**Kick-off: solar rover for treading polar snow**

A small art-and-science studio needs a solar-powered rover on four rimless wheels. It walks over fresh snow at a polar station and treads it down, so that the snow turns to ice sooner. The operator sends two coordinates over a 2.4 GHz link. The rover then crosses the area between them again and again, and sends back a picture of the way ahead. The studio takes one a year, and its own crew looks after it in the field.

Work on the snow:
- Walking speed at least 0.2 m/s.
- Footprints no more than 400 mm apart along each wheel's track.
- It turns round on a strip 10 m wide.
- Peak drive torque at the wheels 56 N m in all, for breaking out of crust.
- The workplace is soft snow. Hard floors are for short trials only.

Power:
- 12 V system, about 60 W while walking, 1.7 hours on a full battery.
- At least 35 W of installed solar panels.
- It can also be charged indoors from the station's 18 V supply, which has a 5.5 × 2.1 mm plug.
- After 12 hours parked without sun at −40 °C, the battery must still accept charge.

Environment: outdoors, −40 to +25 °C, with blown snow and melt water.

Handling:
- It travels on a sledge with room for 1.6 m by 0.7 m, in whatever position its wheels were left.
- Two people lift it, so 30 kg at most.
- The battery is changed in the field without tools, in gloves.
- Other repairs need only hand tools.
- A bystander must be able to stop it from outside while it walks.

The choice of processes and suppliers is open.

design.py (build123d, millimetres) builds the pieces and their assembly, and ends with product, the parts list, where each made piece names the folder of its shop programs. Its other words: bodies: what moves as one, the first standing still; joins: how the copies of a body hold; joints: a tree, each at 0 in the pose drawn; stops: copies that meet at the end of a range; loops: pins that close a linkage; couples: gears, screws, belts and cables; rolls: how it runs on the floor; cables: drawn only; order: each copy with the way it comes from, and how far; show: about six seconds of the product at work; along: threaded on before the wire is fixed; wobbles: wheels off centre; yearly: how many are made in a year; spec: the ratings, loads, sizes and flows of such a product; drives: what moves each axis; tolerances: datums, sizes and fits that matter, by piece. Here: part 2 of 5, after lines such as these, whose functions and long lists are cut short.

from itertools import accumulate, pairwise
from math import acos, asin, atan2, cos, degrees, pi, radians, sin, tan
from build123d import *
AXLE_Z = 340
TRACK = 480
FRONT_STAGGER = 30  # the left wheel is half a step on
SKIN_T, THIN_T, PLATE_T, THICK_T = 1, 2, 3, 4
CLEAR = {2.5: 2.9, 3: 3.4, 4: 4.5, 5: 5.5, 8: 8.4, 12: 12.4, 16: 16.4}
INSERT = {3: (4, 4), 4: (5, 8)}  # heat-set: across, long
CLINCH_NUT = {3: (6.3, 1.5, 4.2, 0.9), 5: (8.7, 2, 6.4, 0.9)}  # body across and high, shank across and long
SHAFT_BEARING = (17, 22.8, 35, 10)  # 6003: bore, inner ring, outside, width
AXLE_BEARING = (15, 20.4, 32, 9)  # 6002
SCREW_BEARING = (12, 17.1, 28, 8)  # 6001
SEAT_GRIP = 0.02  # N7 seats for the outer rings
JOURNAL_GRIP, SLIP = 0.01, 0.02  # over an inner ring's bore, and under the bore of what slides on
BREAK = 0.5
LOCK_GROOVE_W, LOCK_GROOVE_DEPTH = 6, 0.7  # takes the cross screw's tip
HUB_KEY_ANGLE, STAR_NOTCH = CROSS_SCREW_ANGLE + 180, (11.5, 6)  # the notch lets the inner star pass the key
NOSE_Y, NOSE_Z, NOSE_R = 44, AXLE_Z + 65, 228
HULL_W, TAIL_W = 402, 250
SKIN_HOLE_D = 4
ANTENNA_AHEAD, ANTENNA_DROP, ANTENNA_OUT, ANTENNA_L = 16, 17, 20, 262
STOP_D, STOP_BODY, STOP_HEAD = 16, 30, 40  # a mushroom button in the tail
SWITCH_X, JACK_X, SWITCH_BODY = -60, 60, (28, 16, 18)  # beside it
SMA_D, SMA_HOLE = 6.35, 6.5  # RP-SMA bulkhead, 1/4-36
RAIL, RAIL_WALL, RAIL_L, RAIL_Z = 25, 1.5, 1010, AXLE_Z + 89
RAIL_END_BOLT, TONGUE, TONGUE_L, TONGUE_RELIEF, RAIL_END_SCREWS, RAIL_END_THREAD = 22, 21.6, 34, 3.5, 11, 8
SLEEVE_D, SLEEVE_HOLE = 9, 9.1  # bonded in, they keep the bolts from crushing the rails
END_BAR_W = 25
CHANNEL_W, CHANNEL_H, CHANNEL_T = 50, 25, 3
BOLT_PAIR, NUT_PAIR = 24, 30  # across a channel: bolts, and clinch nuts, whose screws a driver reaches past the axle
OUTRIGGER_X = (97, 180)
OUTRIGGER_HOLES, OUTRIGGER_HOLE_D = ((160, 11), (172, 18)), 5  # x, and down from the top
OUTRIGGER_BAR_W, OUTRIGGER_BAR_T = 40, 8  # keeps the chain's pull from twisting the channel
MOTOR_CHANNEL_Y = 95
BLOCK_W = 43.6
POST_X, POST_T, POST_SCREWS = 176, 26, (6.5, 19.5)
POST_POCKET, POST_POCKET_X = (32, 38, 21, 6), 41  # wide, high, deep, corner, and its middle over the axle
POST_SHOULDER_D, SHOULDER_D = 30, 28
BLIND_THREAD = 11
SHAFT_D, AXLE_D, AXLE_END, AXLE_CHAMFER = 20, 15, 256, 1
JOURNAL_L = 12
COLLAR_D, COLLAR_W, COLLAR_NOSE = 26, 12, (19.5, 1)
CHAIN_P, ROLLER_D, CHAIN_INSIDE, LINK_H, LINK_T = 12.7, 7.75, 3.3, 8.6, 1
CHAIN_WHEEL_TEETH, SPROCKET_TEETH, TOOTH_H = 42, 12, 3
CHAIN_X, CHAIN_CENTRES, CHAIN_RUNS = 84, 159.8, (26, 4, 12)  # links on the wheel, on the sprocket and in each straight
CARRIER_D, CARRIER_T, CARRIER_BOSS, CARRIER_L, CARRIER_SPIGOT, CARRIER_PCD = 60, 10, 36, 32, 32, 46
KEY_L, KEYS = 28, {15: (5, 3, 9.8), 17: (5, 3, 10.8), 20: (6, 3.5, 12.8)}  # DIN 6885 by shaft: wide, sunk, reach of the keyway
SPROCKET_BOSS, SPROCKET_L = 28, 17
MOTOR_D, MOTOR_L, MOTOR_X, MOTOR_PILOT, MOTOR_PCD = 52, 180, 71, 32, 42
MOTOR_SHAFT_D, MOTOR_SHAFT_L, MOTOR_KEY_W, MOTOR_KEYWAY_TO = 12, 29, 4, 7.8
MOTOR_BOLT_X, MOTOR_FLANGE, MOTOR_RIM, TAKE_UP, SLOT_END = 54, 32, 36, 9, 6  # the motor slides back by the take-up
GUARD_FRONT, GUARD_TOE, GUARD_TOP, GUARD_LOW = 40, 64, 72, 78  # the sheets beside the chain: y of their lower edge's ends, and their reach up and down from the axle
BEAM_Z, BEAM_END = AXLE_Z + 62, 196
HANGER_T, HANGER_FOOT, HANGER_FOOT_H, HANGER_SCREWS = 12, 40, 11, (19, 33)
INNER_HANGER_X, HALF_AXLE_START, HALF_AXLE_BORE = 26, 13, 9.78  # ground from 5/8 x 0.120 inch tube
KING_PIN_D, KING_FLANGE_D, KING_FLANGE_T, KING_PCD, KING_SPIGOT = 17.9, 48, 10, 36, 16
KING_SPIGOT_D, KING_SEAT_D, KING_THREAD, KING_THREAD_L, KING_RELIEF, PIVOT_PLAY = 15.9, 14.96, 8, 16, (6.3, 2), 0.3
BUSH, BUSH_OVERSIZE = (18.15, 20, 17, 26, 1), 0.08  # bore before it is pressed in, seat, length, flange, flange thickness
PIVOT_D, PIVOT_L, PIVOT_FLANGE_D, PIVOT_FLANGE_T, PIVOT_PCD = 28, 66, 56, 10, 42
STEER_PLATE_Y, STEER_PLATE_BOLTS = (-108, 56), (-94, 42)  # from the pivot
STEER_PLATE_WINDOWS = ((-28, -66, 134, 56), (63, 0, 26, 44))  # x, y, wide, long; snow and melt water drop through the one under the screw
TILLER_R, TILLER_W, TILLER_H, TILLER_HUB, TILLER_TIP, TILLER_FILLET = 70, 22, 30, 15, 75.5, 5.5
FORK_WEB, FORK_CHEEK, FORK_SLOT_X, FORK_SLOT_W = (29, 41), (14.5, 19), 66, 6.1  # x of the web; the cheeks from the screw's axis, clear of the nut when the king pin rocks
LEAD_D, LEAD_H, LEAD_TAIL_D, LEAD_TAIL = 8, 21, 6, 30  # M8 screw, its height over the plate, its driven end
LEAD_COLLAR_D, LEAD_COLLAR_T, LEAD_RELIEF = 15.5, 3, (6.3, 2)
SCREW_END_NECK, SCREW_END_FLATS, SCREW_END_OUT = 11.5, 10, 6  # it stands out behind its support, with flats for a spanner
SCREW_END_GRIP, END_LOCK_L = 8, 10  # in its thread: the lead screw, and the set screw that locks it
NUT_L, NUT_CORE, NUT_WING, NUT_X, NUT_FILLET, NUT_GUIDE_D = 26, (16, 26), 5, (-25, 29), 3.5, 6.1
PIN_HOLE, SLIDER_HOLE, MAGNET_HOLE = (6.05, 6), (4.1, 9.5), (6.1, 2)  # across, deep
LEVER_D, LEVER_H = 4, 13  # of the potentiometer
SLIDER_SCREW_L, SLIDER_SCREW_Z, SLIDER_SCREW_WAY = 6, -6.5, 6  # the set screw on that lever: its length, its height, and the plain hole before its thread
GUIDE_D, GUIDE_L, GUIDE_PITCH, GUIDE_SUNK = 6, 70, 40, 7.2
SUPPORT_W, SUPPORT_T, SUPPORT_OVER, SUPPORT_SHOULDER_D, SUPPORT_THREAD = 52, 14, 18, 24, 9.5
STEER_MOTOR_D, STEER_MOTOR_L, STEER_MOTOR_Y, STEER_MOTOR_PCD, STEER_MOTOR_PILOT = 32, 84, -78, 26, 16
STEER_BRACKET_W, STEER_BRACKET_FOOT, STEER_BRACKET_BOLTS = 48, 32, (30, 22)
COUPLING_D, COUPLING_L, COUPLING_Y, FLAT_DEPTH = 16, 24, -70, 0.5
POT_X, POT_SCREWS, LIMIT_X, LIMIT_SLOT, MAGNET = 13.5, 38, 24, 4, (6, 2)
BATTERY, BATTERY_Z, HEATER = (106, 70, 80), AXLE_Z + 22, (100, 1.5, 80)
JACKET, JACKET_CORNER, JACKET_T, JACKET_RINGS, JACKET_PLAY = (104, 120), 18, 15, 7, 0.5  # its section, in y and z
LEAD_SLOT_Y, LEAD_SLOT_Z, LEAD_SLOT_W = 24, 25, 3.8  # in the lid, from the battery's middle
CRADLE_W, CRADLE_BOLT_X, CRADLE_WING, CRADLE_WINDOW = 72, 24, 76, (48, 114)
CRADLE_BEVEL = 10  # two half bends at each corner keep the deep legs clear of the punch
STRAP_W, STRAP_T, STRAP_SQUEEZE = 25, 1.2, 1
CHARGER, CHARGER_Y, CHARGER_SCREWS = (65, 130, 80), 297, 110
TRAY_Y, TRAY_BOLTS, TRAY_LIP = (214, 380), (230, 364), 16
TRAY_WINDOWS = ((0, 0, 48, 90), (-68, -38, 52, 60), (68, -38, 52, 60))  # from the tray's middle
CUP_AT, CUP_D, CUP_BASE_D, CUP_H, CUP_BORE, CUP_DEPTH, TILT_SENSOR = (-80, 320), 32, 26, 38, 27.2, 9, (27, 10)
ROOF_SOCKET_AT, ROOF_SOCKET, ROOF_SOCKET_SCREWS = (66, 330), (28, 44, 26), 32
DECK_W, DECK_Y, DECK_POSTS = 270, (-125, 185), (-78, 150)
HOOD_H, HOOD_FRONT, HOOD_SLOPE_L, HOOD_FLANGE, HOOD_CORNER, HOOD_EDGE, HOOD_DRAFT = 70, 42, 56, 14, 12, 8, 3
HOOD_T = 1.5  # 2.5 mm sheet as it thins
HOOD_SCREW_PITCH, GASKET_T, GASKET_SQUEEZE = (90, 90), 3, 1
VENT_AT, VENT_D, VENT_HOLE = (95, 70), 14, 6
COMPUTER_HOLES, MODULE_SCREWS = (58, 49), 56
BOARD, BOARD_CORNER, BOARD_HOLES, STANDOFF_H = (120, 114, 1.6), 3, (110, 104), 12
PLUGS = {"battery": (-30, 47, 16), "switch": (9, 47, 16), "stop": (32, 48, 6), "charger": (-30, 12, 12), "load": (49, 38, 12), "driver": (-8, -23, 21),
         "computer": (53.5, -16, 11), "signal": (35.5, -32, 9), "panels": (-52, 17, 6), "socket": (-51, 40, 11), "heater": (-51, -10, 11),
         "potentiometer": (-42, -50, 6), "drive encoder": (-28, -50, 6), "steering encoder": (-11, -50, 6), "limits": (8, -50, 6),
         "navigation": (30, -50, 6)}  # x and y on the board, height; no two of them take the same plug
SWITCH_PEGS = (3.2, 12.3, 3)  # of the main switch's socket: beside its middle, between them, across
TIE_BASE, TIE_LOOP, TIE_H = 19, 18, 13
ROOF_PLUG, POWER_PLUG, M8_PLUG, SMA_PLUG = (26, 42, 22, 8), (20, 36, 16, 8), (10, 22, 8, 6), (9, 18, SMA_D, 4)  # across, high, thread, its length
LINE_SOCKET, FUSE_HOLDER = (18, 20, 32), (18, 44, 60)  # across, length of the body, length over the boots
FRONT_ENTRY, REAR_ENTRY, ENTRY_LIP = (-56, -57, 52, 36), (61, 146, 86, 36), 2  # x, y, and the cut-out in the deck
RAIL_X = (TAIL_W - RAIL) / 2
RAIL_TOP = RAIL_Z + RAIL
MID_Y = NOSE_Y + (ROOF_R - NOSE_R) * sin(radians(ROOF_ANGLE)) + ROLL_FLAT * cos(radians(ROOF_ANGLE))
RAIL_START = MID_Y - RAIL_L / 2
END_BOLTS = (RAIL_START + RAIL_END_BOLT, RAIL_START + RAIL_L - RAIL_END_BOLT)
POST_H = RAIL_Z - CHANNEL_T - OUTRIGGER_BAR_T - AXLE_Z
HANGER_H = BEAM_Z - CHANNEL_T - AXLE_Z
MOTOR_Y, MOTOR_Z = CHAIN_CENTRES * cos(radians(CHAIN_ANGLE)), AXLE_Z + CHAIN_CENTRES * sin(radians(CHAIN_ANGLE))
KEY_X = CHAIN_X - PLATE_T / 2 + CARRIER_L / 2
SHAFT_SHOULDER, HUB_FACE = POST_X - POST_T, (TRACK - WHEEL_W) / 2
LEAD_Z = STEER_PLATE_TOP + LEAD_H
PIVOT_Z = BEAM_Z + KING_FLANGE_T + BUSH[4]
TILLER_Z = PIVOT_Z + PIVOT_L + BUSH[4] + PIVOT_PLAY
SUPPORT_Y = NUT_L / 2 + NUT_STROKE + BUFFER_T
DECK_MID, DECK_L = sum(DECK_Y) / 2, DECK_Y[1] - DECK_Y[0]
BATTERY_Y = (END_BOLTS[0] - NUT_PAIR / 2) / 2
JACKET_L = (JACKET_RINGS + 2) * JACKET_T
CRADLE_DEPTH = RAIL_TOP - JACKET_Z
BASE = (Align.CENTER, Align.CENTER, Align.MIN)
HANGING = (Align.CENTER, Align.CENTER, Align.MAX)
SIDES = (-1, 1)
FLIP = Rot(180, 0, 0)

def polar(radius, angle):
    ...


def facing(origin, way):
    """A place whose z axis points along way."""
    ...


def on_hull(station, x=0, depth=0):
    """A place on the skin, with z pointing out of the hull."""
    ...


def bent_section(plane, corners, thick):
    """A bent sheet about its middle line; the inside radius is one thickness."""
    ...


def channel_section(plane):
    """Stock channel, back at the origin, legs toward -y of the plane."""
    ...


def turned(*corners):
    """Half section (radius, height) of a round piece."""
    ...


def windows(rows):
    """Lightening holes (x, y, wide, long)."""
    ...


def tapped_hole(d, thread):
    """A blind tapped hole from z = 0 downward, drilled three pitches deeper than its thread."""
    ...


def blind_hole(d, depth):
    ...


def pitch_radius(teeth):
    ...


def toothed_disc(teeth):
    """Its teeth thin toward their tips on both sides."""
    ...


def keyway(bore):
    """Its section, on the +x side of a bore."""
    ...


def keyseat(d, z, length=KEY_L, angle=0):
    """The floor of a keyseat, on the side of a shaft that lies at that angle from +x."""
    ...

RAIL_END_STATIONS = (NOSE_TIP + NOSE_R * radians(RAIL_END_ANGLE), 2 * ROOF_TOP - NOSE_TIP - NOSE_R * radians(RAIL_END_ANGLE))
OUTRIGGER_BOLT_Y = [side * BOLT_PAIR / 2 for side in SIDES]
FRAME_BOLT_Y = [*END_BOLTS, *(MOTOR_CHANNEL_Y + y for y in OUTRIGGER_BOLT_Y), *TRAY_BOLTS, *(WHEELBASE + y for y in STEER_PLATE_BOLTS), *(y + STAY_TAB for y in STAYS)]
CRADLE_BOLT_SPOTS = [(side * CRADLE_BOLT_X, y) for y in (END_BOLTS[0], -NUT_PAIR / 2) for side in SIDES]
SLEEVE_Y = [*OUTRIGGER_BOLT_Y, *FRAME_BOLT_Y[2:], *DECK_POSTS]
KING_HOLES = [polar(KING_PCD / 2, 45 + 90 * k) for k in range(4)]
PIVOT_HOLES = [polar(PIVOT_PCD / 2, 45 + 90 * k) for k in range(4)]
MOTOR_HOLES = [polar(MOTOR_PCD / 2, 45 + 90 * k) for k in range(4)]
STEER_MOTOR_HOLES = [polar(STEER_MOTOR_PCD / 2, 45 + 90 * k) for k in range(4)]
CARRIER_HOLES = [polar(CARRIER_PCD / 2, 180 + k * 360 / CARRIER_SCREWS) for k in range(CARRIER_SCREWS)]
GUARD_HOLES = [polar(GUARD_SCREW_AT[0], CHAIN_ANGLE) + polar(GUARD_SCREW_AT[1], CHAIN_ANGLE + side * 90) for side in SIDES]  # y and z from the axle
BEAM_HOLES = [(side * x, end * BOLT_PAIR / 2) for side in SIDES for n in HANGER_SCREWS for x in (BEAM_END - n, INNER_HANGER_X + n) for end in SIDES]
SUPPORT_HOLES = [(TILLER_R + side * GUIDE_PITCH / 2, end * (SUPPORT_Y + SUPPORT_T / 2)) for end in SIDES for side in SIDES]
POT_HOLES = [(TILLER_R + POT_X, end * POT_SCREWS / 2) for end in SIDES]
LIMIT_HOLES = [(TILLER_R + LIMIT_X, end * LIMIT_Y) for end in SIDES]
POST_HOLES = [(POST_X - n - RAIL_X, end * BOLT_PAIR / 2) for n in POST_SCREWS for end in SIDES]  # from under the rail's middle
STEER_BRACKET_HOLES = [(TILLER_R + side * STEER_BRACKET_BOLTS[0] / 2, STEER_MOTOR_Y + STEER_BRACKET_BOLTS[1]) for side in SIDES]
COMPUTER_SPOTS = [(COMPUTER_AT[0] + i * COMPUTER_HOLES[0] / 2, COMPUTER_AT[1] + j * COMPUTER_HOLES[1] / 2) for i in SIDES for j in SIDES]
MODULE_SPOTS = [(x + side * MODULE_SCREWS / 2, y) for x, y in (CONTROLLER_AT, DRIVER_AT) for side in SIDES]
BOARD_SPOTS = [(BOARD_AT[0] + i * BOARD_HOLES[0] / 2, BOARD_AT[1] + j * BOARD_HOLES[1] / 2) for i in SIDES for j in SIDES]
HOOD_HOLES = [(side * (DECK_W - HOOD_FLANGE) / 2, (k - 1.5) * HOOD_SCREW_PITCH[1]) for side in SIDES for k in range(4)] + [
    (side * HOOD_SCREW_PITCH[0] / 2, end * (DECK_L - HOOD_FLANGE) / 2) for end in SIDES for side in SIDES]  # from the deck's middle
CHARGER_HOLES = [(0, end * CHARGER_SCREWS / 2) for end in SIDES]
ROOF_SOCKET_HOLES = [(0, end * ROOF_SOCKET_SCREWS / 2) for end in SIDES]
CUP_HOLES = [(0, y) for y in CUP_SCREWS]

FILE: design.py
def make_antenna():
    """A hinged whip, folded up from its plug; the plug points to -x."""
    with BuildPart() as antenna:
        revolve(turned((0, 0), (6, 0), (6.5, 30), (5.5, 150), (4.5, 165), (3.5, ANTENNA_L - 2), (2, ANTENNA_L), (0, ANTENNA_L)), Axis.Z)
        Cylinder(6.5, 13, rotation=(90, 0, 0))
        with Locations(facing((5 - ANTENNA_OUT + THIN_T, 0, 0), (1, 0, 0))):
            Cylinder(5, ANTENNA_OUT - 5 - THIN_T, align=BASE)
            Cylinder(SMA_D / 2, 4, align=BASE, mode=Mode.SUBTRACT)
    return antenna.part


# ---------------------------------------------------------------- frame
def make_rail():
    with BuildPart() as rail:
        with BuildSketch(Plane.XZ):
            Rectangle(RAIL, RAIL)
            Rectangle(RAIL - 2 * RAIL_WALL, RAIL - 2 * RAIL_WALL, mode=Mode.SUBTRACT)
        extrude(amount=RAIL_L / 2, both=True)
        with Locations(*[(0, y - MID_Y) for y in FRAME_BOLT_Y + OUTRIGGER_BOLT_Y]):
            Hole(CLEAR[5] / 2)
        with Locations(*[(0, y - MID_Y) for y in DECK_POSTS]):
            Hole(CLEAR[4] / 2)
        with Locations(*[(0, y - MID_Y) for y in SLEEVE_Y]):
            Cylinder(SLEEVE_HOLE / 2, RAIL, align=HANGING, mode=Mode.SUBTRACT)
    return rail.part


def make_rail_sleeve():
    with BuildPart() as sleeve:
        Cylinder(SLEEVE_D / 2, RAIL - RAIL_WALL, align=BASE)
        Hole(CLEAR[5] / 2)
    return sleeve.part


RAIL_END_CENTRE = (NOSE_Y - RAIL_START, NOSE_Z - RAIL_Z - RAIL / 2)
RAIL_END_SEATS = [Pos(0, *RAIL_END_CENTRE) * on_hull(RAIL_END_STATIONS[0], end * RAIL_END_SCREWS / 2, SKIN_T + PLATE_T) for end in SIDES]


def make_rail_end():
    """Plugs the rail, and its head has the rib's curve."""
    with BuildPart() as end:
        with BuildSketch(Plane.YZ):
            Rectangle(RAIL, RAIL + 4, align=(Align.MAX, Align.CENTER))
            with Locations(RAIL_END_CENTRE):
                Circle(NOSE_R - SKIN_T - PLATE_T, mode=Mode.INTERSECT)
            with BuildSketch(mode=Mode.ADD) as tongue:
                Rectangle(TONGUE_L, TONGUE, align=(Align.MIN, Align.CENTER))
                chamfer(tongue.vertices().group_by(Axis.X)[-1], 1)
            with Locations(*[(TONGUE_RELIEF, side * TONGUE / 2) for side in SIDES]):  # reliefs for the cutter
                Circle(TONGUE_RELIEF, mode=Mode.SUBTRACT)
        extrude(amount=TONGUE / 2, both=True)
        with Locations((0, RAIL_END_BOLT)):
            Hole(CLEAR[5] / 2)
        with Locations(*RAIL_END_SEATS):
            add(tapped_hole(3, RAIL_END_THREAD), mode=Mode.SUBTRACT)
    return end.part


def make_end_bar(nuts=()):
    """nuts: x of its clinch nuts."""
    with BuildPart() as bar:
        with BuildSketch():
            RectangleRounded(TAIL_W, END_BAR_W, 2)
            with GridLocations(2 * RAIL_X, 0, 2, 1):
                Circle(CLEAR[5] / 2, mode=Mode.SUBTRACT)
            for x in nuts:
                with Locations((x, 0)):
                    Circle(CLINCH_NUT[5][2] / 2, mode=Mode.SUBTRACT)
        extrude(amount=PLATE_T)
    return bar.part


def make_front_bar():
    return make_end_bar([x for x, _ in CRADLE_BOLT_SPOTS[:2]])


def make_cross_channel(nuts):
    """Lies on its back across the rails; nuts: where its clinch nuts are, seen from above."""
    with BuildPart() as channel:
        extrude(channel_section(Plane.YZ), TAIL_W / 2, both=True)
        with GridLocations(2 * RAIL_X, BOLT_PAIR, 2, 2):
            Hole(CLEAR[5] / 2)
        with Locations(*[(x, -y) for x, y in nuts]):
            Hole(CLINCH_NUT[5][2] / 2)
    return channel.part


def make_outrigger():
    """Carries a bearing post outboard of the rail; its origin lies under the rail's middle."""
    with BuildPart() as outrigger:
        extrude(channel_section(Plane.YZ.offset(OUTRIGGER_X[0] - RAIL_X)), OUTRIGGER_X[1] - OUTRIGGER_X[0], dir=(1, 0, 0))
        with Locations(*[(0, end * BOLT_PAIR / 2) for end in SIDES], *POST_HOLES):
            Hole(CLEAR[5] / 2)
        with Locations(*[facing((x - RAIL_X, 0, -down), (0, 1, 0)) for x, down in OUTRIGGER_HOLES]):
            Hole(OUTRIGGER_HOLE_D / 2)
    return outrigger.part


def make_outrigger_bar():
    """Lies in the outrigger, from under the rail to over the post, and is the nut of the rail's two bolts."""
    with BuildPart() as bar:
        with Locations((-RAIL / 2, 0, 0)):
            Box(POST_X - RAIL_X + RAIL / 2, OUTRIGGER_BAR_W, OUTRIGGER_BAR_T, align=(Align.MIN, Align.CENTER, Align.MAX))
        with GridLocations(0, BOLT_PAIR, 1, 2):
            Hole(2.5)
        with Locations(*POST_HOLES):
            Hole(CLEAR[5] / 2)
    return bar.part


def block_outline(height):
    """A bearing block from the side: round below the axle, square up to the channel."""
    with BuildSketch() as outline:
        Circle(BLOCK_W / 2)
        Rectangle(height, BLOCK_W, align=(Align.MIN, Align.CENTER))
    return outline.sketch


def bearing_seat(bearing, shoulder, sunk=0):
    """A seat from z = 0 downward, with its lead-in and the hole behind its shoulder."""
    radius, width = (bearing[2] - SEAT_GRIP) / 2, bearing[3] + sunk
    with BuildPart() as seat:
        revolve(turned((0, 0), (0, -HANGER_FOOT), (shoulder / 2, -HANGER_FOOT), (shoulder / 2, -width), (radius, -width), (radius, -BREAK), (radius + BREAK, 0)), Axis.Z)
    return seat.part


def make_bearing_post():
    """The axle runs along z, the seat opens toward +z, +x is up."""
    with BuildPart() as post:
        extrude(block_outline(POST_H), -POST_T)
        add(bearing_seat(SHAFT_BEARING, POST_SHOULDER_D), mode=Mode.SUBTRACT)
        with BuildSketch():
            with Locations((POST_POCKET_X, 0)):
                RectangleRounded(POST_POCKET[1], POST_POCKET[0], POST_POCKET[3])
        extrude(amount=-POST_POCKET[2], mode=Mode.SUBTRACT)
        with Locations(*[facing((POST_H, side * BOLT_PAIR / 2, -n), (1, 0, 0)) for n in POST_SCREWS for side in SIDES]):
            add(tapped_hole(5, BLIND_THREAD), mode=Mode.SUBTRACT)
    return post.part


def make_hanger():
    """As the bearing post, with a foot that reaches back inside the beam."""
    with BuildPart() as hanger:
        extrude(block_outline(HANGER_H), -HANGER_T)
        with Locations((HANGER_H, 0, 0)):
            Box(HANGER_FOOT_H, BLOCK_W, HANGER_FOOT, align=(Align.MAX, Align.CENTER, Align.MAX))
        add(bearing_seat(AXLE_BEARING, SHOULDER_D), mode=Mode.SUBTRACT)
        with Locations(*[facing((HANGER_H, side * BOLT_PAIR / 2, -n), (1, 0, 0)) for n in HANGER_SCREWS for side in SIDES]):
            Hole(2.5)
    return hanger.part


# ---------------------------------------------------------------- front drive
def axle_end(bore):
    """Half section of the end that carries a hub, with the groove for its cross screw."""
    radius, near, far = (bore - SLIP) / 2, (TRACK - LOCK_GROOVE_W) / 2, (TRACK + LOCK_GROOVE_W) / 2
    return [(radius, near), (radius - LOCK_GROOVE_DEPTH, near), (radius - LOCK_GROOVE_DEPTH, far), (radius, far),
            (radius, AXLE_END - AXLE_CHAMFER), (radius - AXLE_CHAMFER, AXLE_END), (0, AXLE_END)]


HUB_KEYSEATS = [(-TRACK / 2, 0), (TRACK / 2, FRONT_STAGGER + 2 * HUB_KEY_ANGLE - 360)]  # along the shaft, angle


def make_front_shaft():
    """Its shoulders bear on the inner rings of its bearings; the hubs' keys set the wheels half a step apart."""
    bore, middle = SHAFT_BEARING[0], (SHAFT_D - SLIP) / 2
    journal, step = (bore + JOURNAL_GRIP) / 2, SHAFT_SHOULDER + JOURNAL_L
    half = [(middle, SHAFT_SHOULDER), (journal, SHAFT_SHOULDER), (journal, step), ((bore - SLIP) / 2, step), *axle_end(bore)]
    with BuildPart() as shaft:
        revolve(turned(*[(r, -z) for r, z in half[::-1]], *half), Axis.Z)
        for d, z, angle in ((SHAFT_D, KEY_X, 0), *[(bore, *seat) for seat in HUB_KEYSEATS]):
            extrude(keyseat(d, z, angle=angle), d / 2, mode=Mode.SUBTRACT)
    return shaft.part


def make_half_axle():
    radius = (AXLE_D - SLIP) / 2
    with BuildPart() as axle:
        revolve(turned((0, HALF_AXLE_START), (radius - AXLE_CHAMFER, HALF_AXLE_START), (radius, HALF_AXLE_START + AXLE_CHAMFER), *axle_end(AXLE_D)), Axis.Z)
        Cylinder(HALF_AXLE_BORE / 2, AXLE_END, align=BASE, mode=Mode.SUBTRACT)
    return axle.part


COLLAR_SCREW_Z = (COLLAR_W + COLLAR_NOSE[1]) / 2


def make_collar():
    """Its nose bears on a bearing's inner ring only."""
    outer, nose, bore = COLLAR_D / 2, COLLAR_NOSE[0] / 2, AXLE_D / 2
    with BuildPart() as collar:
        revolve(turned((bore, BREAK), (bore + BREAK, 0), (nose, 0), (nose, COLLAR_NOSE[1]), (outer - BREAK, COLLAR_NOSE[1]), (outer, COLLAR_NOSE[1] + BREAK),
                       (outer, COLLAR_W - BREAK), (outer - BREAK, COLLAR_W), (bore + BREAK, COLLAR_W), (bore, COLLAR_W - BREAK)), Axis.Z)
        with Locations(facing((outer, 0, COLLAR_SCREW_Z), (1, 0, 0))):
            Cylinder(2.5, outer, align=HANGING, mode=Mode.SUBTRACT)
    return collar.part


def make_key(d):
    """For a shaft of that diameter."""
    with BuildPart() as key:
        with BuildSketch(Plane.YZ):
            SlotOverall(KEY_L, KEYS[d][0], rotation=90)
        extrude(amount=KEYS[d][0])
    return key.part


CARRIER_SCREW_Z = (PLATE_T + CARRIER_T + CARRIER_L) / 2


def make_carrier():
    """The keyed flange that carries the chain wheel."""
    bore, flange = SHAFT_D / 2, PLATE_T + CARRIER_T
    with BuildPart() as carrier:
        revolve(turned((bore, BREAK), (bore + BREAK, 0), (CARRIER_SPIGOT / 2 - BREAK, 0), (CARRIER_SPIGOT / 2, BREAK), (CARRIER_SPIGOT / 2, PLATE_T), (CARRIER_D / 2, PLATE_T),
                       (CARRIER_D / 2, flange), (CARRIER_BOSS / 2, flange), (CARRIER_BOSS / 2, CARRIER_L - BREAK), (CARRIER_BOSS / 2 - BREAK, CARRIER_L),
                       (bore + BREAK, CARRIER_L), (bore, CARRIER_L - BREAK)), Axis.Z)
        extrude(keyway(SHAFT_D), CARRIER_L, mode=Mode.SUBTRACT)
        with Locations(*CARRIER_HOLES):
            Hole(2.5)
        with Locations(facing((0, 0, CARRIER_SCREW_Z), (0, 1, 0))):
            Cylinder(2.5, CARRIER_BOSS, align=BASE, mode=Mode.SUBTRACT)
    return carrier.part


def make_chain_wheel():
    """A plain disc: arms would cut a finger against the edges of the sheets beside it."""
    with BuildPart() as wheel:
        add(toothed_disc(CHAIN_WHEEL_TEETH))
        Hole(CARRIER_SPIGOT / 2 + 0.1)
        with Locations(*CARRIER_HOLES):
            Hole(CLEAR[5] / 2)
    return wheel.part


SPROCKET_SCREW_Z = (PLATE_T + SPROCKET_L) / 2


def make_sprocket():
    with BuildPart() as sprocket:
        add(toothed_disc(SPROCKET_TEETH))
        Cylinder(SPROCKET_BOSS / 2, SPROCKET_L, align=BASE)
        Hole(MOTOR_SHAFT_D / 2)
        chamfer([edge for edge in sprocket.edges().filter_by(GeomType.CIRCLE) if edge.is_closed and (edge.radius < SPROCKET_BOSS / 4 or edge.center().Z > PLATE_T + 1)], BREAK)
        Box(MOTOR_KEYWAY_TO, MOTOR_KEY_W, SPROCKET_L, align=(Align.MIN, Align.CENTER, Align.MIN), mode=Mode.SUBTRACT)
        with Locations(facing((0, 0, SPROCKET_SCREW_Z), (0, 1, 0))):
            Cylinder(2.5, SPROCKET_BOSS, align=BASE, mode=Mode.SUBTRACT)
    return sprocket.part


def make_chain():
    """54 links about the chain wheel at the origin and the sprocket on +x."""
    on_wheel, on_sprocket, straight = CHAIN_RUNS
    large = [polar(pitch_radius(CHAIN_WHEEL_TEETH), 180 + (k - on_wheel / 2) * 360 / CHAIN_WHEEL_TEETH) for k in range(on_wheel + 1)]
    small = [Vector(CHAIN_CENTRES, 0) + polar(pitch_radius(SPROCKET_TEETH), (k - on_sprocket / 2) * 360 / SPROCKET_TEETH) for k in range(on_sprocket + 1)]
    slack, taut = ([a + (b - a) * (k / straight) for k in range(1, straight)] for a, b in ((large[-1], small[0]), (small[-1], large[0])))
    pins = large + slack + small + taut
    links = list(pairwise(pins + pins[:1]))
    with BuildPart() as chain:
        for layer in (0, 1):
            with BuildSketch(*[Plane.XY.offset(side * (CHAIN_INSIDE / 2 + (layer + 0.5) * LINK_T)) for side in SIDES]):
                for a, b in links[layer::2]:
                    SlotCenterPoint((a + b) / 2, b, LINK_H)
            extrude(amount=LINK_T / 2, both=True)
        with Locations(*pins):
            Cylinder(ROLLER_D / 2, CHAIN_INSIDE)
            Cylinder(1.8, CHAIN_INSIDE + 4 * LINK_T + 1.2)
    return chain.part


def motor_bracket_section(low):
    """Flange under the cross channels, web hanging at x = 0 to PLATE_T, down to z = low."""
    return bent_section(Plane.XZ, [(PLATE_T - MOTOR_FLANGE, -PLATE_T / 2), (PLATE_T / 2, -PLATE_T / 2), (PLATE_T / 2, low)], PLATE_T)


def make_motor_plate():
    """Slides back in its slots to tension the chain, and guards the chain's inner side."""
    front, back, axis, axle = -NUT_PAIR / 2 - TAKE_UP - SLOT_END, MOTOR_Y + MOTOR_RIM, MOTOR_Z - RAIL_TOP, AXLE_Z - RAIL_TOP
    low = axle - GUARD_LOW
    with BuildPart() as plate:
        extrude(motor_bracket_section(low - 1), 2 * back, both=True)
        with BuildSketch(Plane.YZ) as web:
            Polygon((front, 1), (front, -24), (GUARD_FRONT, -62), (GUARD_FRONT, low), (GUARD_TOE, low), (back, axis - MOTOR_RIM), (back, 1), align=None)
            fillet([corner for corner in web.vertices() if corner.Y < -25], 10)
            with Locations(*[(hole.X, axle + hole.Y) for hole in GUARD_HOLES]):  # tapped for the guard
                Circle(1.5, mode=Mode.SUBTRACT)
            with Locations((MOTOR_Y, axis)):
                Circle(MOTOR_PILOT / 2 + 0.15, mode=Mode.SUBTRACT)
                with Locations(*MOTOR_HOLES):
                    Circle(CLEAR[5] / 2, mode=Mode.SUBTRACT)
        extrude(amount=MOTOR_FLANGE, both=True, mode=Mode.INTERSECT)
        with BuildSketch():
            with Locations(*[(MOTOR_BOLT_X - MOTOR_X, y - TAKE_UP / 2) for y in (0, MOTOR_CHANNEL_Y)]), GridLocations(0, NUT_PAIR, 1, 2):
                SlotCenterToCenter(TAKE_UP, CLEAR[5], rotation=90)
        extrude(amount=-PLATE_T, mode=Mode.SUBTRACT)
    return plate.part


def make_chain_guard():
    """Covers the chain's outer side below its upper run, and slides with the motor plate; its origin lies on the front axle."""
    back, rise = MOTOR_Y + MOTOR_RIM, MOTOR_Z - AXLE_Z
    with BuildPart() as guard:
        with BuildSketch() as outline:
            Polygon((GUARD_FRONT, GUARD_TOP), (GUARD_FRONT, -GUARD_LOW), (GUARD_TOE, -GUARD_LOW), (back, rise - MOTOR_RIM), (back, GUARD_TOP), align=None)
            fillet(outline.vertices(), 10)
            with Locations((MOTOR_Y, rise)):
                Circle(SPROCKET_BOSS / 2 + 2, mode=Mode.SUBTRACT)
            with Locations(*GUARD_HOLES):
                Circle(CLEAR[3] / 2, mode=Mode.SUBTRACT)
        extrude(amount=THIN_T)
    return guard.part


def make_motor_ring():
    """Holds the motor's far end; its origin lies over the motor's axis, and its flange reaches to the motor channel."""
    bolts, axis = MOTOR_Y - MOTOR_CHANNEL_Y, MOTOR_Z - RAIL_TOP
    end = bolts + NUT_PAIR / 2 + TAKE_UP + SLOT_END
    with BuildPart() as ring:
        extrude(motor_bracket_section(axis - MOTOR_RIM - 1), 2 * end, both=True)
        with BuildSketch(Plane.YZ):
            Polygon((-MOTOR_RIM, 1), (-MOTOR_RIM, axis), (MOTOR_RIM, axis), (end, -24), (end, 1), align=None)
            with Locations((0, axis)):
                Circle(MOTOR_RIM)
                Circle(MOTOR_D / 2 + 0.25, mode=Mode.SUBTRACT)
        extrude(amount=MOTOR_FLANGE, both=True, mode=Mode.INTERSECT)
        with BuildSketch():
            with Locations((MOTOR_BOLT_X - MOTOR_X, bolts + TAKE_UP / 2)), GridLocations(0, NUT_PAIR, 1, 2):
                SlotCenterToCenter(TAKE_UP, CLEAR[5], rotation=90)
        extrude(amount=-PLATE_T, mode=Mode.SUBTRACT)
    return ring.part


def make_gearmotor(d, length, pilot, holes, thread, shaft):
    """Gearhead, motor and encoder cap behind the face at z = 0."""
    with BuildPart() as motor:
        Cylinder(d / 2, length - 14, align=HANGING)
        Cylinder(d / 2 - 3, length, align=HANGING)
        Cylinder(pilot / 2, 2, align=BASE)
        with Locations((0, 0, 2)):
            Cylinder(shaft / 2 + 0.03, 22, align=HANGING, mode=Mode.SUBTRACT)
        with Locations(*holes):
            Cylinder(thread / 2, 2 * thread + 1, align=HANGING, mode=Mode.SUBTRACT)
    return motor.part


def make_drive_motor_shaft():
    with BuildPart() as shaft:
        with Locations((0, 0, MOTOR_SHAFT_L)):
            Cylinder(MOTOR_SHAFT_D / 2, MOTOR_SHAFT_L + 20, align=HANGING)
        chamfer(shaft.edges().sort_by(Axis.Z)[-1], BREAK)
        with BuildSketch(Plane.YZ):
            with Locations((0, MOTOR_SHAFT_L - 11)):
                SlotOverall(18, MOTOR_KEY_W, rotation=90)
        extrude(amount=MOTOR_KEYWAY_TO - 0.3)
    return shaft.part


# ---------------------------------------------------------------- steering
def make_beam():
    with BuildPart() as beam:
        extrude(channel_section(Plane.YZ), BEAM_END, both=True)
        Hole(KING_SPIGOT / 2)
        with Locations(*BEAM_HOLES, *KING_HOLES):
            Hole(CLEAR[5] / 2)
    return beam.part


KING_SHOULDER = TILLER_Z - BEAM_Z
KING_TOP = KING_SHOULDER + TILLER_H - 0.5
KING_KEY_Z = KING_SHOULDER + TILLER_H / 2


def make_king_pin():
    """Its keyseat is open at the top, so that the key goes in after the tiller."""
    spigot, flange, shank, seat, end = KING_SPIGOT_D / 2, KING_FLANGE_D / 2, KING_PIN_D / 2, KING_SEAT_D / 2, KING_TOP + KING_THREAD_L
    root, crest, relief = KING_RELIEF[0] / 2, KING_THREAD / 2, KING_TOP + KING_RELIEF[1]
    with BuildPart() as pin:
        revolve(turned((0, -CHANNEL_T), (spigot - BREAK, -CHANNEL_T), (spigot, BREAK - CHANNEL_T), (spigot, 0), (flange, 0), (flange, KING_FLANGE_T), (shank, KING_FLANGE_T),
                       (shank, KING_SHOULDER), (seat, KING_SHOULDER), (seat, KING_TOP - BREAK), (seat - BREAK, KING_TOP),
                       (root, KING_TOP), (root, relief), (crest, relief), (crest, end - 1), (root, end), (0, end)), Axis.Z)
        extrude(keyseat(AXLE_D, KING_KEY_Z + KEY_L / 4, 1.5 * KEY_L), AXLE_D / 2, mode=Mode.SUBTRACT)
        with Locations(*KING_HOLES):
            Hole(2.5)
    return pin.part


PIVOT_FLANGE_TOP = RAIL_TOP - PIVOT_Z


def make_pivot_housing():
    bore, body, flange = BUSH[1] / 2, PIVOT_D / 2, PIVOT_FLANGE_D / 2
    with BuildPart() as housing:
        revolve(turned((bore, BREAK), (bore + BREAK, 0), (body - BREAK, 0), (body, BREAK), (body, PIVOT_FLANGE_TOP - PIVOT_FLANGE_T), (flange, PIVOT_FLANGE_TOP - PIVOT_FLANGE_T),
                       (flange, PIVOT_FLANGE_TOP), (body, PIVOT_FLANGE_TOP), (body, PIVOT_L - BREAK), (body - BREAK, PIVOT_L), (bore + BREAK, PIVOT_L), (bore, PIVOT_L - BREAK)), Axis.Z)
        with Locations(*PIVOT_HOLES):
            Hole(2.5)
    return housing.part


def make_bush():
    """Its flange stands on z = 0, its sleeve points down."""
    bore, outside, length, flange, thick = BUSH
    with BuildPart() as bush:
        Cylinder(flange / 2, thick, align=BASE)
        Cylinder((outside + BUSH_OVERSIZE) / 2, length - thick, align=HANGING)
        Hole(bore / 2)
    return bush.part


def make_steering_plate():
    """Its origin lies on the pivot."""
    front, back = STEER_PLATE_Y
    with BuildPart() as plate:
        with BuildSketch():
            with Locations((0, (front + back) / 2)):
                RectangleRounded(TAIL_W, back - front, 4)
            add(windows(STEER_PLATE_WINDOWS), mode=Mode.SUBTRACT)
            Circle(PIVOT_D / 2 + 0.15, mode=Mode.SUBTRACT)
            rail_holes = [(side * RAIL_X, y) for side in SIDES for y in STEER_PLATE_BOLTS]
            for holes, d in ((rail_holes + PIVOT_HOLES + STEER_BRACKET_HOLES, CLEAR[5]), (SUPPORT_HOLES, CLEAR[4]), (POT_HOLES, CLEAR[3])):
                with Locations(*holes):
                    Circle(d / 2, mode=Mode.SUBTRACT)
            with Locations((TILLER_R + (POT_X + LIMIT_X) / 2, 0)):  # for the sensors' leads
                RectangleRounded(LIMIT_X - POT_X + 8, 14, 3, mode=Mode.SUBTRACT)
            with Locations(*LIMIT_HOLES):  # the limit switches are set in these
                SlotCenterToCenter(LIMIT_SLOT, CLEAR[3], rotation=90, mode=Mode.SUBTRACT)
        extrude(amount=THICK_T)
    return plate.part


FORK_Z = LEAD_Z - TILLER_Z

def make_tiller():
    """Keyed on the king pin. Its fork takes the nut's pins above and below the screw, so that the thrust can't cock the nut."""
    (back, throat), (near, far) = FORK_WEB, FORK_CHEEK
    hollows = [(back, 0), (throat, FORK_Z - near), (throat, FORK_Z + near), (throat, FORK_Z + far)]
    with BuildPart() as tiller:
        with BuildSketch(Plane.XZ) as side:
            Polygon((-TILLER_W / 2, 0), hollows[0], (back, FORK_Z - far), (TILLER_TIP, FORK_Z - far), (TILLER_TIP, FORK_Z - near), *hollows[1:3], (TILLER_TIP, FORK_Z + near),
                    (TILLER_TIP, FORK_Z + far), hollows[3], (TILLER_HUB, TILLER_H), (-TILLER_W / 2, TILLER_H), align=None)
            fillet([corner for corner in side.vertices() if any((Vector(corner) - Vector(hollow)).length < 0.1 for hollow in hollows)], TILLER_FILLET)
        extrude(amount=TILLER_W / 2, both=True)
        Hole(AXLE_D / 2)
        Cone(AXLE_D / 2 + BREAK, AXLE_D / 2, BREAK, align=BASE, mode=Mode.SUBTRACT)
        extrude(keyway(AXLE_D), TILLER_H, mode=Mode.SUBTRACT)
        with Locations((FORK_SLOT_X, 0, FORK_Z)):
            Box(TILLER_W, FORK_SLOT_W, 3 * far, align=(Align.MIN, Align.CENTER, Align.CENTER), mode=Mode.SUBTRACT)
    return tiller.part


LEAD_SHOULDER = SUPPORT_Y + LEAD_COLLAR_T
LEAD_END = LEAD_SHOULDER + SCREW_BEARING[3]
LEAD_TIP = SUPPORT_Y + SCREW_END_GRIP
LEAD_FLAT_L = 12


def make_lead_screw():
    """M8, with a full collar and a journal for the thrust bearing at its driven end, toward -z."""
    tail, journal, collar, root = LEAD_TAIL_D / 2, (SCREW_BEARING[0] + JOURNAL_GRIP) / 2, LEAD_COLLAR_D / 2, LEAD_RELIEF[0] / 2
    start, relief = -SUPPORT_Y - LEAD_TAIL, LEAD_RELIEF[1] - SUPPORT_Y
    with BuildPart() as screw:
        revolve(turned((0, start), (tail - BREAK, start), (tail, start + BREAK), (tail, -LEAD_END), (journal - BREAK, -LEAD_END), (journal, BREAK - LEAD_END),
                       (journal, -LEAD_SHOULDER), (collar, -LEAD_SHOULDER), (collar, -SUPPORT_Y), (root, -SUPPORT_Y), (root, relief), (LEAD_D / 2, relief),
                       (LEAD_D / 2, LEAD_TIP - 1), (root, LEAD_TIP), (0, LEAD_TIP)), Axis.Z)
        with Locations((0, tail - FLAT_DEPTH, start)):
            Box(LEAD_D, LEAD_D, LEAD_FLAT_L, align=(Align.CENTER, Align.MIN, Align.MIN), mode=Mode.SUBTRACT)
    return screw.part


SCREW_END_JOURNAL, SCREW_END_L = LEAD_COLLAR_T + SCREW_BEARING[3], SUPPORT_T + SCREW_END_OUT


def make_screw_end():
    """Collar and journal for the screw's other end. Its flats turn it out against its bearing; a set screw in its bore, on the lead screw's tip, locks it."""
    journal, collar, neck = (SCREW_BEARING[0] + JOURNAL_GRIP) / 2, LEAD_COLLAR_D / 2, SCREW_END_NECK / 2
    with BuildPart() as end:
        revolve(turned((LEAD_D / 2, 0), (collar, 0), (collar, LEAD_COLLAR_T), (journal, LEAD_COLLAR_T), (journal, SCREW_END_JOURNAL), (neck, SCREW_END_JOURNAL + BREAK),
                       (neck, SCREW_END_L - BREAK), (neck - BREAK, SCREW_END_L), (LEAD_D / 2, SCREW_END_L)), Axis.Z)
        with Locations((0, 0, SCREW_END_L)), PolarLocations(SCREW_END_FLATS / 2, 2):
            Box(SCREW_END_NECK, SCREW_END_NECK, SCREW_END_OUT, align=(Align.MIN, Align.CENTER, Align.MAX), mode=Mode.SUBTRACT)
    return end.part


def make_screw_support():
    """The screw runs along z, the seat opens toward +z, +y is up."""
    with BuildPart() as support:
        with BuildSketch() as outline:
            with Locations((0, -LEAD_H)):
                Rectangle(SUPPORT_W, LEAD_H + SUPPORT_OVER, align=(Align.CENTER, Align.MIN))
            fillet(outline.vertices().group_by(Axis.Y)[-1], 6)
        extrude(amount=-SUPPORT_T)
        add(bearing_seat(SCREW_BEARING, SUPPORT_SHOULDER_D, LEAD_COLLAR_T), mode=Mode.SUBTRACT)
        with GridLocations(GUIDE_PITCH, 0, 2, 1):
            add(blind_hole(GUIDE_D, GUIDE_SUNK), mode=Mode.SUBTRACT)
        with Locations(*[facing((side * GUIDE_PITCH / 2, -LEAD_H, -SUPPORT_T / 2), (0, -1, 0)) for side in SIDES]):
            add(tapped_hole(4, SUPPORT_THREAD), mode=Mode.SUBTRACT)
    return support.part


NUT_UNDER = NUT_CORE[1] / 2
PIN_SEATS = [turn * Pos(0, 0, NUT_UNDER) for turn in (Pos(), FLIP)]
SLIDER_SCREW_SEAT = facing((NUT_X[1], 0, SLIDER_SCREW_Z), (1, 0, 0))


def make_steering_nut():
    """A wing to each guide rod; the outboard one carries the potentiometer's lever and the limit switches' magnet."""
    with BuildPart() as nut:
        with BuildSketch(Plane.XZ) as outline:
            Rectangle(*NUT_CORE)
            Rectangle(-NUT_X[0], 2 * NUT_WING, align=(Align.MAX, Align.CENTER))
            with Locations((0, NUT_WING)):
                Rectangle(NUT_X[1], NUT_WING + NUT_UNDER, align=(Align.MIN, Align.MAX))
            fillet([corner for corner in outline.vertices() if abs(abs(corner.X) - NUT_CORE[0] / 2) + abs(abs(corner.Y) - NUT_WING) < 0.1], NUT_FILLET)
            Circle(LEAD_D / 2, mode=Mode.SUBTRACT)
            with GridLocations(GUIDE_PITCH, 0, 2, 1):
                Circle(NUT_GUIDE_D / 2, mode=Mode.SUBTRACT)
        extrude(amount=NUT_L / 2, both=True)
        with Locations(*PIN_SEATS):
            add(blind_hole(*PIN_HOLE), mode=Mode.SUBTRACT)
        for x, size in ((POT_X, SLIDER_HOLE), (LIMIT_X, MAGNET_HOLE)):
            with Locations(PIN_SEATS[1] * Pos(x, 0, 0)):
                add(blind_hole(*size), mode=Mode.SUBTRACT)
        with Locations(SLIDER_SCREW_SEAT):
            add(blind_hole(CLEAR[3], SLIDER_SCREW_WAY), mode=Mode.SUBTRACT)
            Cylinder(1.5, NUT_X[1] - POT_X, align=HANGING, mode=Mode.SUBTRACT)
    return nut.part


def make_steering_motor_bracket():
    """Its origin lies on the plate, under the motor's face."""
    corners = [(STEER_BRACKET_FOOT, THIN_T / 2), (THIN_T / 2, THIN_T / 2), (THIN_T / 2, LEAD_H + STEER_MOTOR_D / 2 + 1)]
    with BuildPart() as bracket:
        extrude(bent_section(Plane.YZ, corners, THIN_T), STEER_BRACKET_W / 2, both=True)
        with Locations((0, STEER_BRACKET_BOLTS[1], 0)), GridLocations(STEER_BRACKET_BOLTS[0], 0, 2, 1):
            Hole(CLEAR[5] / 2)
        with BuildSketch(Plane.XZ):
            with Locations((0, LEAD_H)):
                Circle(STEER_MOTOR_PILOT / 2 + 0.15)
                with Locations(*STEER_MOTOR_HOLES):
                    Circle(CLEAR[3] / 2)
        extrude(amount=-THIN_T, mode=Mode.SUBTRACT)
    return bracket.part


def make_steering_motor_shaft():
    with BuildPart() as shaft:
        with Locations((0, 0, 18)):
            Cylinder(3, 38, align=HANGING)
        with Locations((0, 3 - FLAT_DEPTH, 6)):
            Box(LEAD_D, LEAD_D, LEAD_FLAT_L, align=(Align.CENTER, Align.MIN, Align.MIN), mode=Mode.SUBTRACT)
    return shaft.part


COUPLING_SCREWS = (5, COUPLING_L - 5)


def make_coupling():
    with BuildPart() as coupling:
        Cylinder(COUPLING_D / 2, COUPLING_L, align=BASE)
        Hole(3)
        with Locations(*[facing((0, 0, z), (0, 1, 0)) for z in COUPLING_SCREWS]):
            Cylinder(2, COUPLING_D, align=BASE, mode=Mode.SUBTRACT)
    return coupling.part


def make_potentiometer():
    with BuildPart() as pot:
        Box(9, 46, 7, align=BASE)
        with Locations((0, 0, 7)):
            Box(4.2, 34, 3, align=HANGING, mode=Mode.SUBTRACT)
        with GridLocations(0, POT_SCREWS, 1, 2):
            Cylinder(1.5, 6, align=BASE, mode=Mode.SUBTRACT)
    return pot.part


def make_potentiometer_slider():
    with BuildPart() as slider:
        Box(4, 4, 3, align=BASE)
        Cylinder(LEVER_D / 2, LEVER_H, align=BASE)
    return slider.part


def make_limit_switch():
    """A Hall switch with its screw at the origin; the magnet comes from -y."""
    with BuildPart() as switch:
        with Locations((0, -4, 0)):
            Box(9, 18, 6.5, align=BASE)
        Cylinder(1.5, 5.5, align=BASE, mode=Mode.SUBTRACT)
    return switch.part


# ---------------------------------------------------------------- battery
CRADLE_TAB = BATTERY_Y - END_BOLTS[0] + 8


def make_cradle():
    """A hat under the front bar and the cross channel; its origin lies on its floor, whose wings carry the jacket's ends."""
    leg, top = (JACKET[0] + THIN_T) / 2 + JACKET_PLAY, CRADLE_DEPTH - THIN_T / 2
    half = [(leg - CRADLE_BEVEL, -THIN_T / 2), (leg, CRADLE_BEVEL - THIN_T / 2), (leg, top), (CRADLE_TAB, top)]
    with BuildPart() as cradle:
        extrude(bent_section(Plane.YZ, [(-y, z) for y, z in half[::-1]] + half, THIN_T), CRADLE_W / 2, both=True)
        with BuildSketch():
            RectangleRounded(JACKET_L, CRADLE_WING, 4)
        extrude(amount=-THIN_T)
        with BuildSketch(Plane.XZ):
            with Locations((0, (CRADLE_DEPTH + CRADLE_BEVEL) / 2 - THIN_T)):
                RectangleRounded(*CRADLE_WINDOW, 8)
        extrude(amount=JACKET[0], both=True, mode=Mode.SUBTRACT)
        with Locations(*[(x, y - BATTERY_Y, CRADLE_DEPTH) for x, y in CRADLE_BOLT_SPOTS]):
            Cylinder(CLEAR[5] / 2, 4 * THIN_T, mode=Mode.SUBTRACT)
    return cradle.part


def make_jacket_ring():
    """One layer of the foam round the battery and its heater."""
    with BuildPart() as ring:
        with BuildSketch():
            RectangleRounded(*JACKET, JACKET_CORNER)
            Rectangle(BATTERY[1] + HEATER[1] + JACKET_PLAY, BATTERY[2] + JACKET_PLAY, mode=Mode.SUBTRACT)
        extrude(amount=JACKET_T)
    return ring.part


def make_jacket_floor():
    """Closes the jacket's left end."""
    with BuildPart() as floor:
        with BuildSketch():
            RectangleRounded(*JACKET, JACKET_CORNER)
        extrude(amount=JACKET_T)
    return floor.part


def make_jacket_lid():
    """Its slot is open to the back, so that it comes off the leads with their plug on."""
    with BuildPart() as lid:
        with BuildSketch():
            RectangleRounded(*JACKET, JACKET_CORNER)
            SlotCenterPoint((JACKET[0] / 2, LEAD_SLOT_Z), (LEAD_SLOT_Y, LEAD_SLOT_Z), LEAD_SLOT_W, mode=Mode.SUBTRACT)
        extrude(amount=JACKET_T)
    return lid.part


def make_battery():
    """Its flying leads leave at its -x end."""
    with BuildPart() as battery:
        with BuildSketch():
            RectangleRounded(*BATTERY[:2], 3)
        extrude(amount=BATTERY[2] / 2, both=True)
    return battery.part


def make_heater():
    with BuildPart() as heater:
        Box(*HEATER)
    return heater.part


def make_battery_strap():
    """Drawn tight round the cradle's floor and the jacket, with its buckle on the lid."""
    high = THIN_T + JACKET[1] - STRAP_SQUEEZE
    with BuildPart() as strap:
        with BuildSketch(Plane.XZ):
            with Locations((0, high / 2 - THIN_T)):
                RectangleRounded(JACKET_L + 2 * STRAP_T, high + 2 * STRAP_T, STRAP_T)
                Rectangle(JACKET_L, high, mode=Mode.SUBTRACT)
        extrude(amount=STRAP_W / 2, both=True)
        with Locations((-JACKET_L / 2, 0, high / 2)):
            Box(8, STRAP_W + 6, 30, align=(Align.MAX, Align.CENTER, Align.CENTER))
    return strap.part


# ---------------------------------------------------------------- tray, tail controls and deck
def make_tray():
    """Its origin lies under the charge controller's middle."""
    front, back = TRAY_Y[0] - CHARGER_Y + THIN_T / 2, TRAY_Y[1] - CHARGER_Y - THIN_T / 2
    with BuildPart() as tray:
        extrude(bent_section(Plane.YZ, [(front, -TRAY_LIP), (front, -THIN_T / 2), (back, -THIN_T / 2), (back, -TRAY_LIP)], THIN_T), TAIL_W / 2, both=True)
        for (x, y), holes, d in (((0, 0), [(side * RAIL_X, y) for side in SIDES for y in TRAY_BOLTS], 5), ((0, CHARGER_Y), CHARGER_HOLES, 4),
                                 (CUP_AT, CUP_HOLES, 3), (ROOF_SOCKET_AT, ROOF_SOCKET_HOLES, 3)):
            with Locations((x, y - CHARGER_Y)), Locations(*holes):
                Hole(CLEAR[d] / 2)
        extrude(windows(TRAY_WINDOWS), -THIN_T, mode=Mode.SUBTRACT)
    return tray.part


CHARGER_GLANDS = (22, 36, 8)  # between them, their height, their length


def make_charger():
    """Potted; its leads leave by three glands in front: the thermistor with the panels' pair, the battery's pair, the load's pair."""
    pitch, high, long = CHARGER_GLANDS
    with BuildPart() as charger:
        with BuildSketch():
            RectangleRounded(*CHARGER[:2], 3)
        extrude(amount=CHARGER[2])
        with Locations(*[facing((k * pitch, -CHARGER[1] / 2, high), (0, -1, 0)) for k in (-1, 0, 1)]):
            Cylinder(7.5, long, align=BASE)
        with Locations(*CHARGER_HOLES):
            Cylinder(2, 12, align=BASE, mode=Mode.SUBTRACT)
    return charger.part


def make_roof_socket():
    """Stands on the tray; its leads leave toward -y."""
    _, _, thread_d, thread_l = ROOF_PLUG
    with BuildPart() as housing:
        with BuildSketch():
            RectangleRounded(*ROOF_SOCKET[:2], 4)
        extrude(amount=ROOF_SOCKET[2])
        Cylinder(thread_d / 2, ROOF_SOCKET[2] + thread_l, align=BASE)
        with Locations(*ROOF_SOCKET_HOLES):
            Cylinder(1.5, 8, align=BASE, mode=Mode.SUBTRACT)
    return housing.part


def make_plug(across, high, thread_d, thread_l, cable=0):
    """Its screw ring stands on z = 0, and its leads leave at the top; a single cable runs down through it to the contacts."""
    with BuildPart() as plug:
        revolve(turned((thread_d / 2, 0), (across / 2, 0), (across / 2, high / 3), (thread_d / 2, high / 3), (0.4 * thread_d, high), (0, high), (0, thread_l + 1),
                       (thread_d / 2, thread_l + 1)), Axis.Z)
        if cable:
            Hole(cable / 2)
    return plug.part


def make_line_socket():
    """Takes a power plug on z = 0; a cable tie holds it by its body."""
    (across, body, long), (_, _, thread_d, thread_l) = LINE_SOCKET, POWER_PLUG
    with BuildPart() as housing:
        revolve(turned((0, -long), (0.4 * thread_d, -long), (thread_d / 2, -body), (across / 2, -body), (across / 2, 0), (thread_d / 2, 0), (thread_d / 2, thread_l), (0, thread_l)), Axis.Z)
    return housing.part


def make_fuse_holder():
    """A lead at each end; its lower half unscrews by hand."""
    across, body, long = FUSE_HOLDER
    half = [(across / 2, body / 2), (across / 3, body / 2), (across / 6, long / 2), (0, long / 2)]
    with BuildPart() as holder:
        revolve(turned(*[(r, -z) for r, z in half[::-1]], *half), Axis.Z)
    return holder.part


def make_sensor_cup():
    bore, floor = CUP_BORE / 2, CUP_H - CUP_DEPTH
    with BuildPart() as cup:
        revolve(turned((0, 0), (CUP_BASE_D / 2, 0), (CUP_D / 2, CUP_H), (bore + BREAK, CUP_H), (bore, CUP_H - BREAK), (bore, floor), (0, floor)), Axis.Z)
        with Locations(*CUP_HOLES):
            Hole(CLEAR[3] / 2)
    return cup.part


def make_tilt_sensor():
    with BuildPart() as sensor:
        Cylinder(TILT_SENSOR[0] / 2, TILT_SENSOR[1], align=BASE)
        chamfer(sensor.edges().filter_by(GeomType.CIRCLE), BREAK)
        with Locations(*CUP_HOLES):
            Cylinder(1.5, 6, align=BASE, mode=Mode.SUBTRACT)
    return sensor.part


def make_stop_button():
    """The panel's face is z = 0."""
    with BuildPart() as button:
        revolve(turned((0, -STOP_BODY), (7, -STOP_BODY), (7, -14), (STOP_D / 2, -14), (STOP_D / 2, 0), (11, 0), (11, 6), (8, 6), (8, 12), (STOP_HEAD / 2, 12), (STOP_HEAD / 2, 23), (0, 23)), Axis.Z)
        fillet(button.edges().sort_by(Axis.Z)[-1], 6)
        with Locations((0, 0, -STOP_BODY)), GridLocations(8, 0, 2, 1):
            Box(0.8, 2.8, 6, align=HANGING)
    return button.part


def make_main_switch():
    """The panel's back is z = 0."""
    with BuildPart() as switch:
        Box(*SWITCH_BODY, align=HANGING)
        Cylinder(6, 12, align=BASE)
        with Locations(Pos(0, 0, 10) * Rot(0, 10, 0)):
            Cone(2, 3, 18, align=BASE)
        with Locations((0, 0, -SWITCH_BODY[2])), GridLocations(18, 0, 2, 1):
            Box(0.8, 6.35, 8, align=HANGING)
    return switch.part


def make_jack():
    with BuildPart() as jack:
        revolve(turned((0, -13), (3.25, -13), (3.25, -8), (4, -8), (4, 0), (5, 0), (5, 2), (2.8, 2), (2.8, -7), (0, -7)), Axis.Z)
    return jack.part


def make_jack_cap():
    """Plugs the charging socket against snow."""
    with BuildPart() as cap:
        revolve(turned((0, -4), (2.6, -4), (3.3, -3), (3.3, 2), (7, 2), (7, 5), (0, 5)), Axis.Z)
    return cap.part


def make_cable_entry(entry, leads):
    """A split rubber plate that snaps into the deck and closes round each lead."""
    x0, y0, wide, long = entry
    with BuildPart() as plate:
        for z, lip, thick in ((-ENTRY_LIP, ENTRY_LIP, ENTRY_LIP), (0, 0, THICK_T), (THICK_T, ENTRY_LIP, ENTRY_LIP)):
            with BuildSketch(Plane.XY.offset(z)):
                RectangleRounded(wide + 2 * lip, long + 2 * lip, 8 + lip)
            extrude(amount=thick)
        for x, y, d in leads.values():
            with Locations((x - x0, y - y0)):
                Hole(d / 2)
    return plate.part


def make_cable_tie():
    """On its adhesive mount; the loom runs along y."""
    with BuildPart() as tie:
        Box(TIE_BASE, TIE_BASE, TIE_H - TIE_LOOP / 2, align=BASE)
        with BuildSketch(Plane.XZ):
            with Locations((0, TIE_H)):
                Circle(TIE_LOOP / 2 + 1.2)
                Circle(TIE_LOOP / 2 + 0.1, mode=Mode.SUBTRACT)
        extrude(amount=1.8, both=True)
    return tie.part


def make_deck():
    """The floor of the box that the boards lie in."""
    with BuildPart() as deck:
        with BuildSketch():
            with Locations((0, DECK_MID)):
                RectangleRounded(DECK_W, DECK_L, HOOD_CORNER)
                with Locations(*HOOD_HOLES):
                    Circle(INSERT[3][0] / 2, mode=Mode.SUBTRACT)
            add(windows((FRONT_ENTRY, REAR_ENTRY)), mode=Mode.SUBTRACT)
            posts = [(side * RAIL_X, y) for side in SIDES for y in DECK_POSTS]
            for holes, d in ((posts, 5.5), (MODULE_SPOTS + BOARD_SPOTS, 3.6), (COMPUTER_SPOTS, 3), ([VENT_AT], VENT_HOLE)):
                with Locations(*holes):
                    Circle(d / 2, mode=Mode.SUBTRACT)
        extrude(amount=THICK_T)
    return deck.part


def hood_form(inset):
    """The hood without its flange, solid, that far inside its outer face; it is lower in front, under the nose."""
    wide, long, top = DECK_W - 2 * (HOOD_FLANGE + inset), DECK_L - 2 * (HOOD_FLANGE + inset), HOOD_H - inset
    with BuildPart() as form:
        with BuildSketch():
            RectangleRounded(wide, long, HOOD_CORNER - inset)
        extrude(amount=top, taper=HOOD_DRAFT)
        with Locations(Pos(0, HOOD_FLANGE - DECK_L / 2, HOOD_FRONT) * Rot(degrees(atan2(HOOD_H - HOOD_FRONT, HOOD_SLOPE_L)), 0, 0) * Pos(0, 0, -inset)):
            Box(DECK_W, DECK_L, HOOD_H, align=BASE, mode=Mode.SUBTRACT)
        fillet([edge for edge in form.edges() if edge.bounding_box().min.Z > HOOD_FRONT / 2], HOOD_EDGE - inset)
    return form.part


def make_hood():
    """Keeps snow and melt water off the boards; its origin lies under its flange, over the deck's middle."""
    with BuildPart() as hood:
        with BuildSketch():
            Rectangle(DECK_W, DECK_L)
            with Locations(*HOOD_HOLES):
                Circle(SKIN_HOLE_D / 2, mode=Mode.SUBTRACT)
        extrude(amount=HOOD_T)
        add(hood_form(0))
        add(hood_form(HOOD_T), mode=Mode.SUBTRACT)
    return hood.part


def make_hood_gasket():
    with BuildPart() as gasket:
        with BuildSketch():
            RectangleRounded(DECK_W, DECK_L, HOOD_CORNER)
            RectangleRounded(DECK_W - 2 * HOOD_FLANGE, DECK_L - 2 * HOOD_FLANGE, HOOD_CORNER, mode=Mode.SUBTRACT)
            with Locations(*HOOD_HOLES):
                Circle(CLEAR[3] / 2, mode=Mode.SUBTRACT)
        extrude(amount=GASKET_T)
    return gasket.part


def make_vent():
    with BuildPart() as vent:
        Cylinder(VENT_D / 2, 0.4, align=BASE)
    return vent.part


def make_power_board():
    with BuildPart() as board:
        with BuildSketch():
            RectangleRounded(BOARD[0], BOARD[1], BOARD_CORNER)
            with GridLocations(*BOARD_HOLES, 2, 2):
                Circle(1.6, mode=Mode.SUBTRACT)
            with Locations((PLUGS["switch"][0] + SWITCH_PEGS[0], PLUGS["switch"][1])), GridLocations(0, SWITCH_PEGS[1], 1, 2):
                Circle(SWITCH_PEGS[2] / 2, mode=Mode.SUBTRACT)
        extrude(amount=BOARD[2])
    return board.part


def make_standoff():
    with BuildPart() as standoff:
        with BuildSketch():
            RegularPolygon(2.75, 6, major_radius=False)
            Circle(1.5, mode=Mode.SUBTRACT)
        extrude(amount=STANDOFF_H)
    return standoff.part


def make_computer():
    """In its case; network and USB sockets face +x."""
    with BuildPart() as computer:
        with BuildSketch():
            RectangleRounded(94, 63, 6)
        extrude(amount=29)
        fillet(computer.edges().group_by(Axis.Z)[-1], 3)
        with Locations(*[(47, y, 14) for y in (-18, 0, 18)]):
            Box(8, 14.5, 15, mode=Mode.SUBTRACT)
        with GridLocations(*COMPUTER_HOLES, 2, 2):
            Cylinder(1.25, 6, align=BASE, mode=Mode.SUBTRACT)
    return computer.part


def make_module(size, parts):
    """A bought board on two bosses; parts: (x, y, length, width, height) of what stands on it."""
    with BuildPart() as module:
        with GridLocations(MODULE_SCREWS, 0, 2, 1):
            Box(8, size[1] - 10, 6, align=BASE)
            Cylinder(1.5, 5.5, align=BASE, mode=Mode.SUBTRACT)
        with Locations((0, 0, 6)):
            Box(*size, 1.6, align=BASE)
        for x, y, *box in parts:
            with Locations((x, y, 7.6)):
                Box(*box, align=BASE)
    return module.part


def make_controller():
    """Its carrier has two keyed box headers: 20 ways to the power board, 6 to the motor driver."""
    return make_module((69, 53), [(28, -11, 16, 12, 11), (29, 18, 14, 9, 11), (-8, 21, 33, 9, 9), (-22, -21, 15, 9, 9), (-12, 3, 35, 9, 6)])


def make_motor_driver():
    return make_module((85, 62), [(0, 25, 58, 10, 13), (0, -26, 16, 6, 8), (0, -4, 64, 24, 5), (-35, 10, 10, 10, 14), (35, 10, 10, 10, 14)])
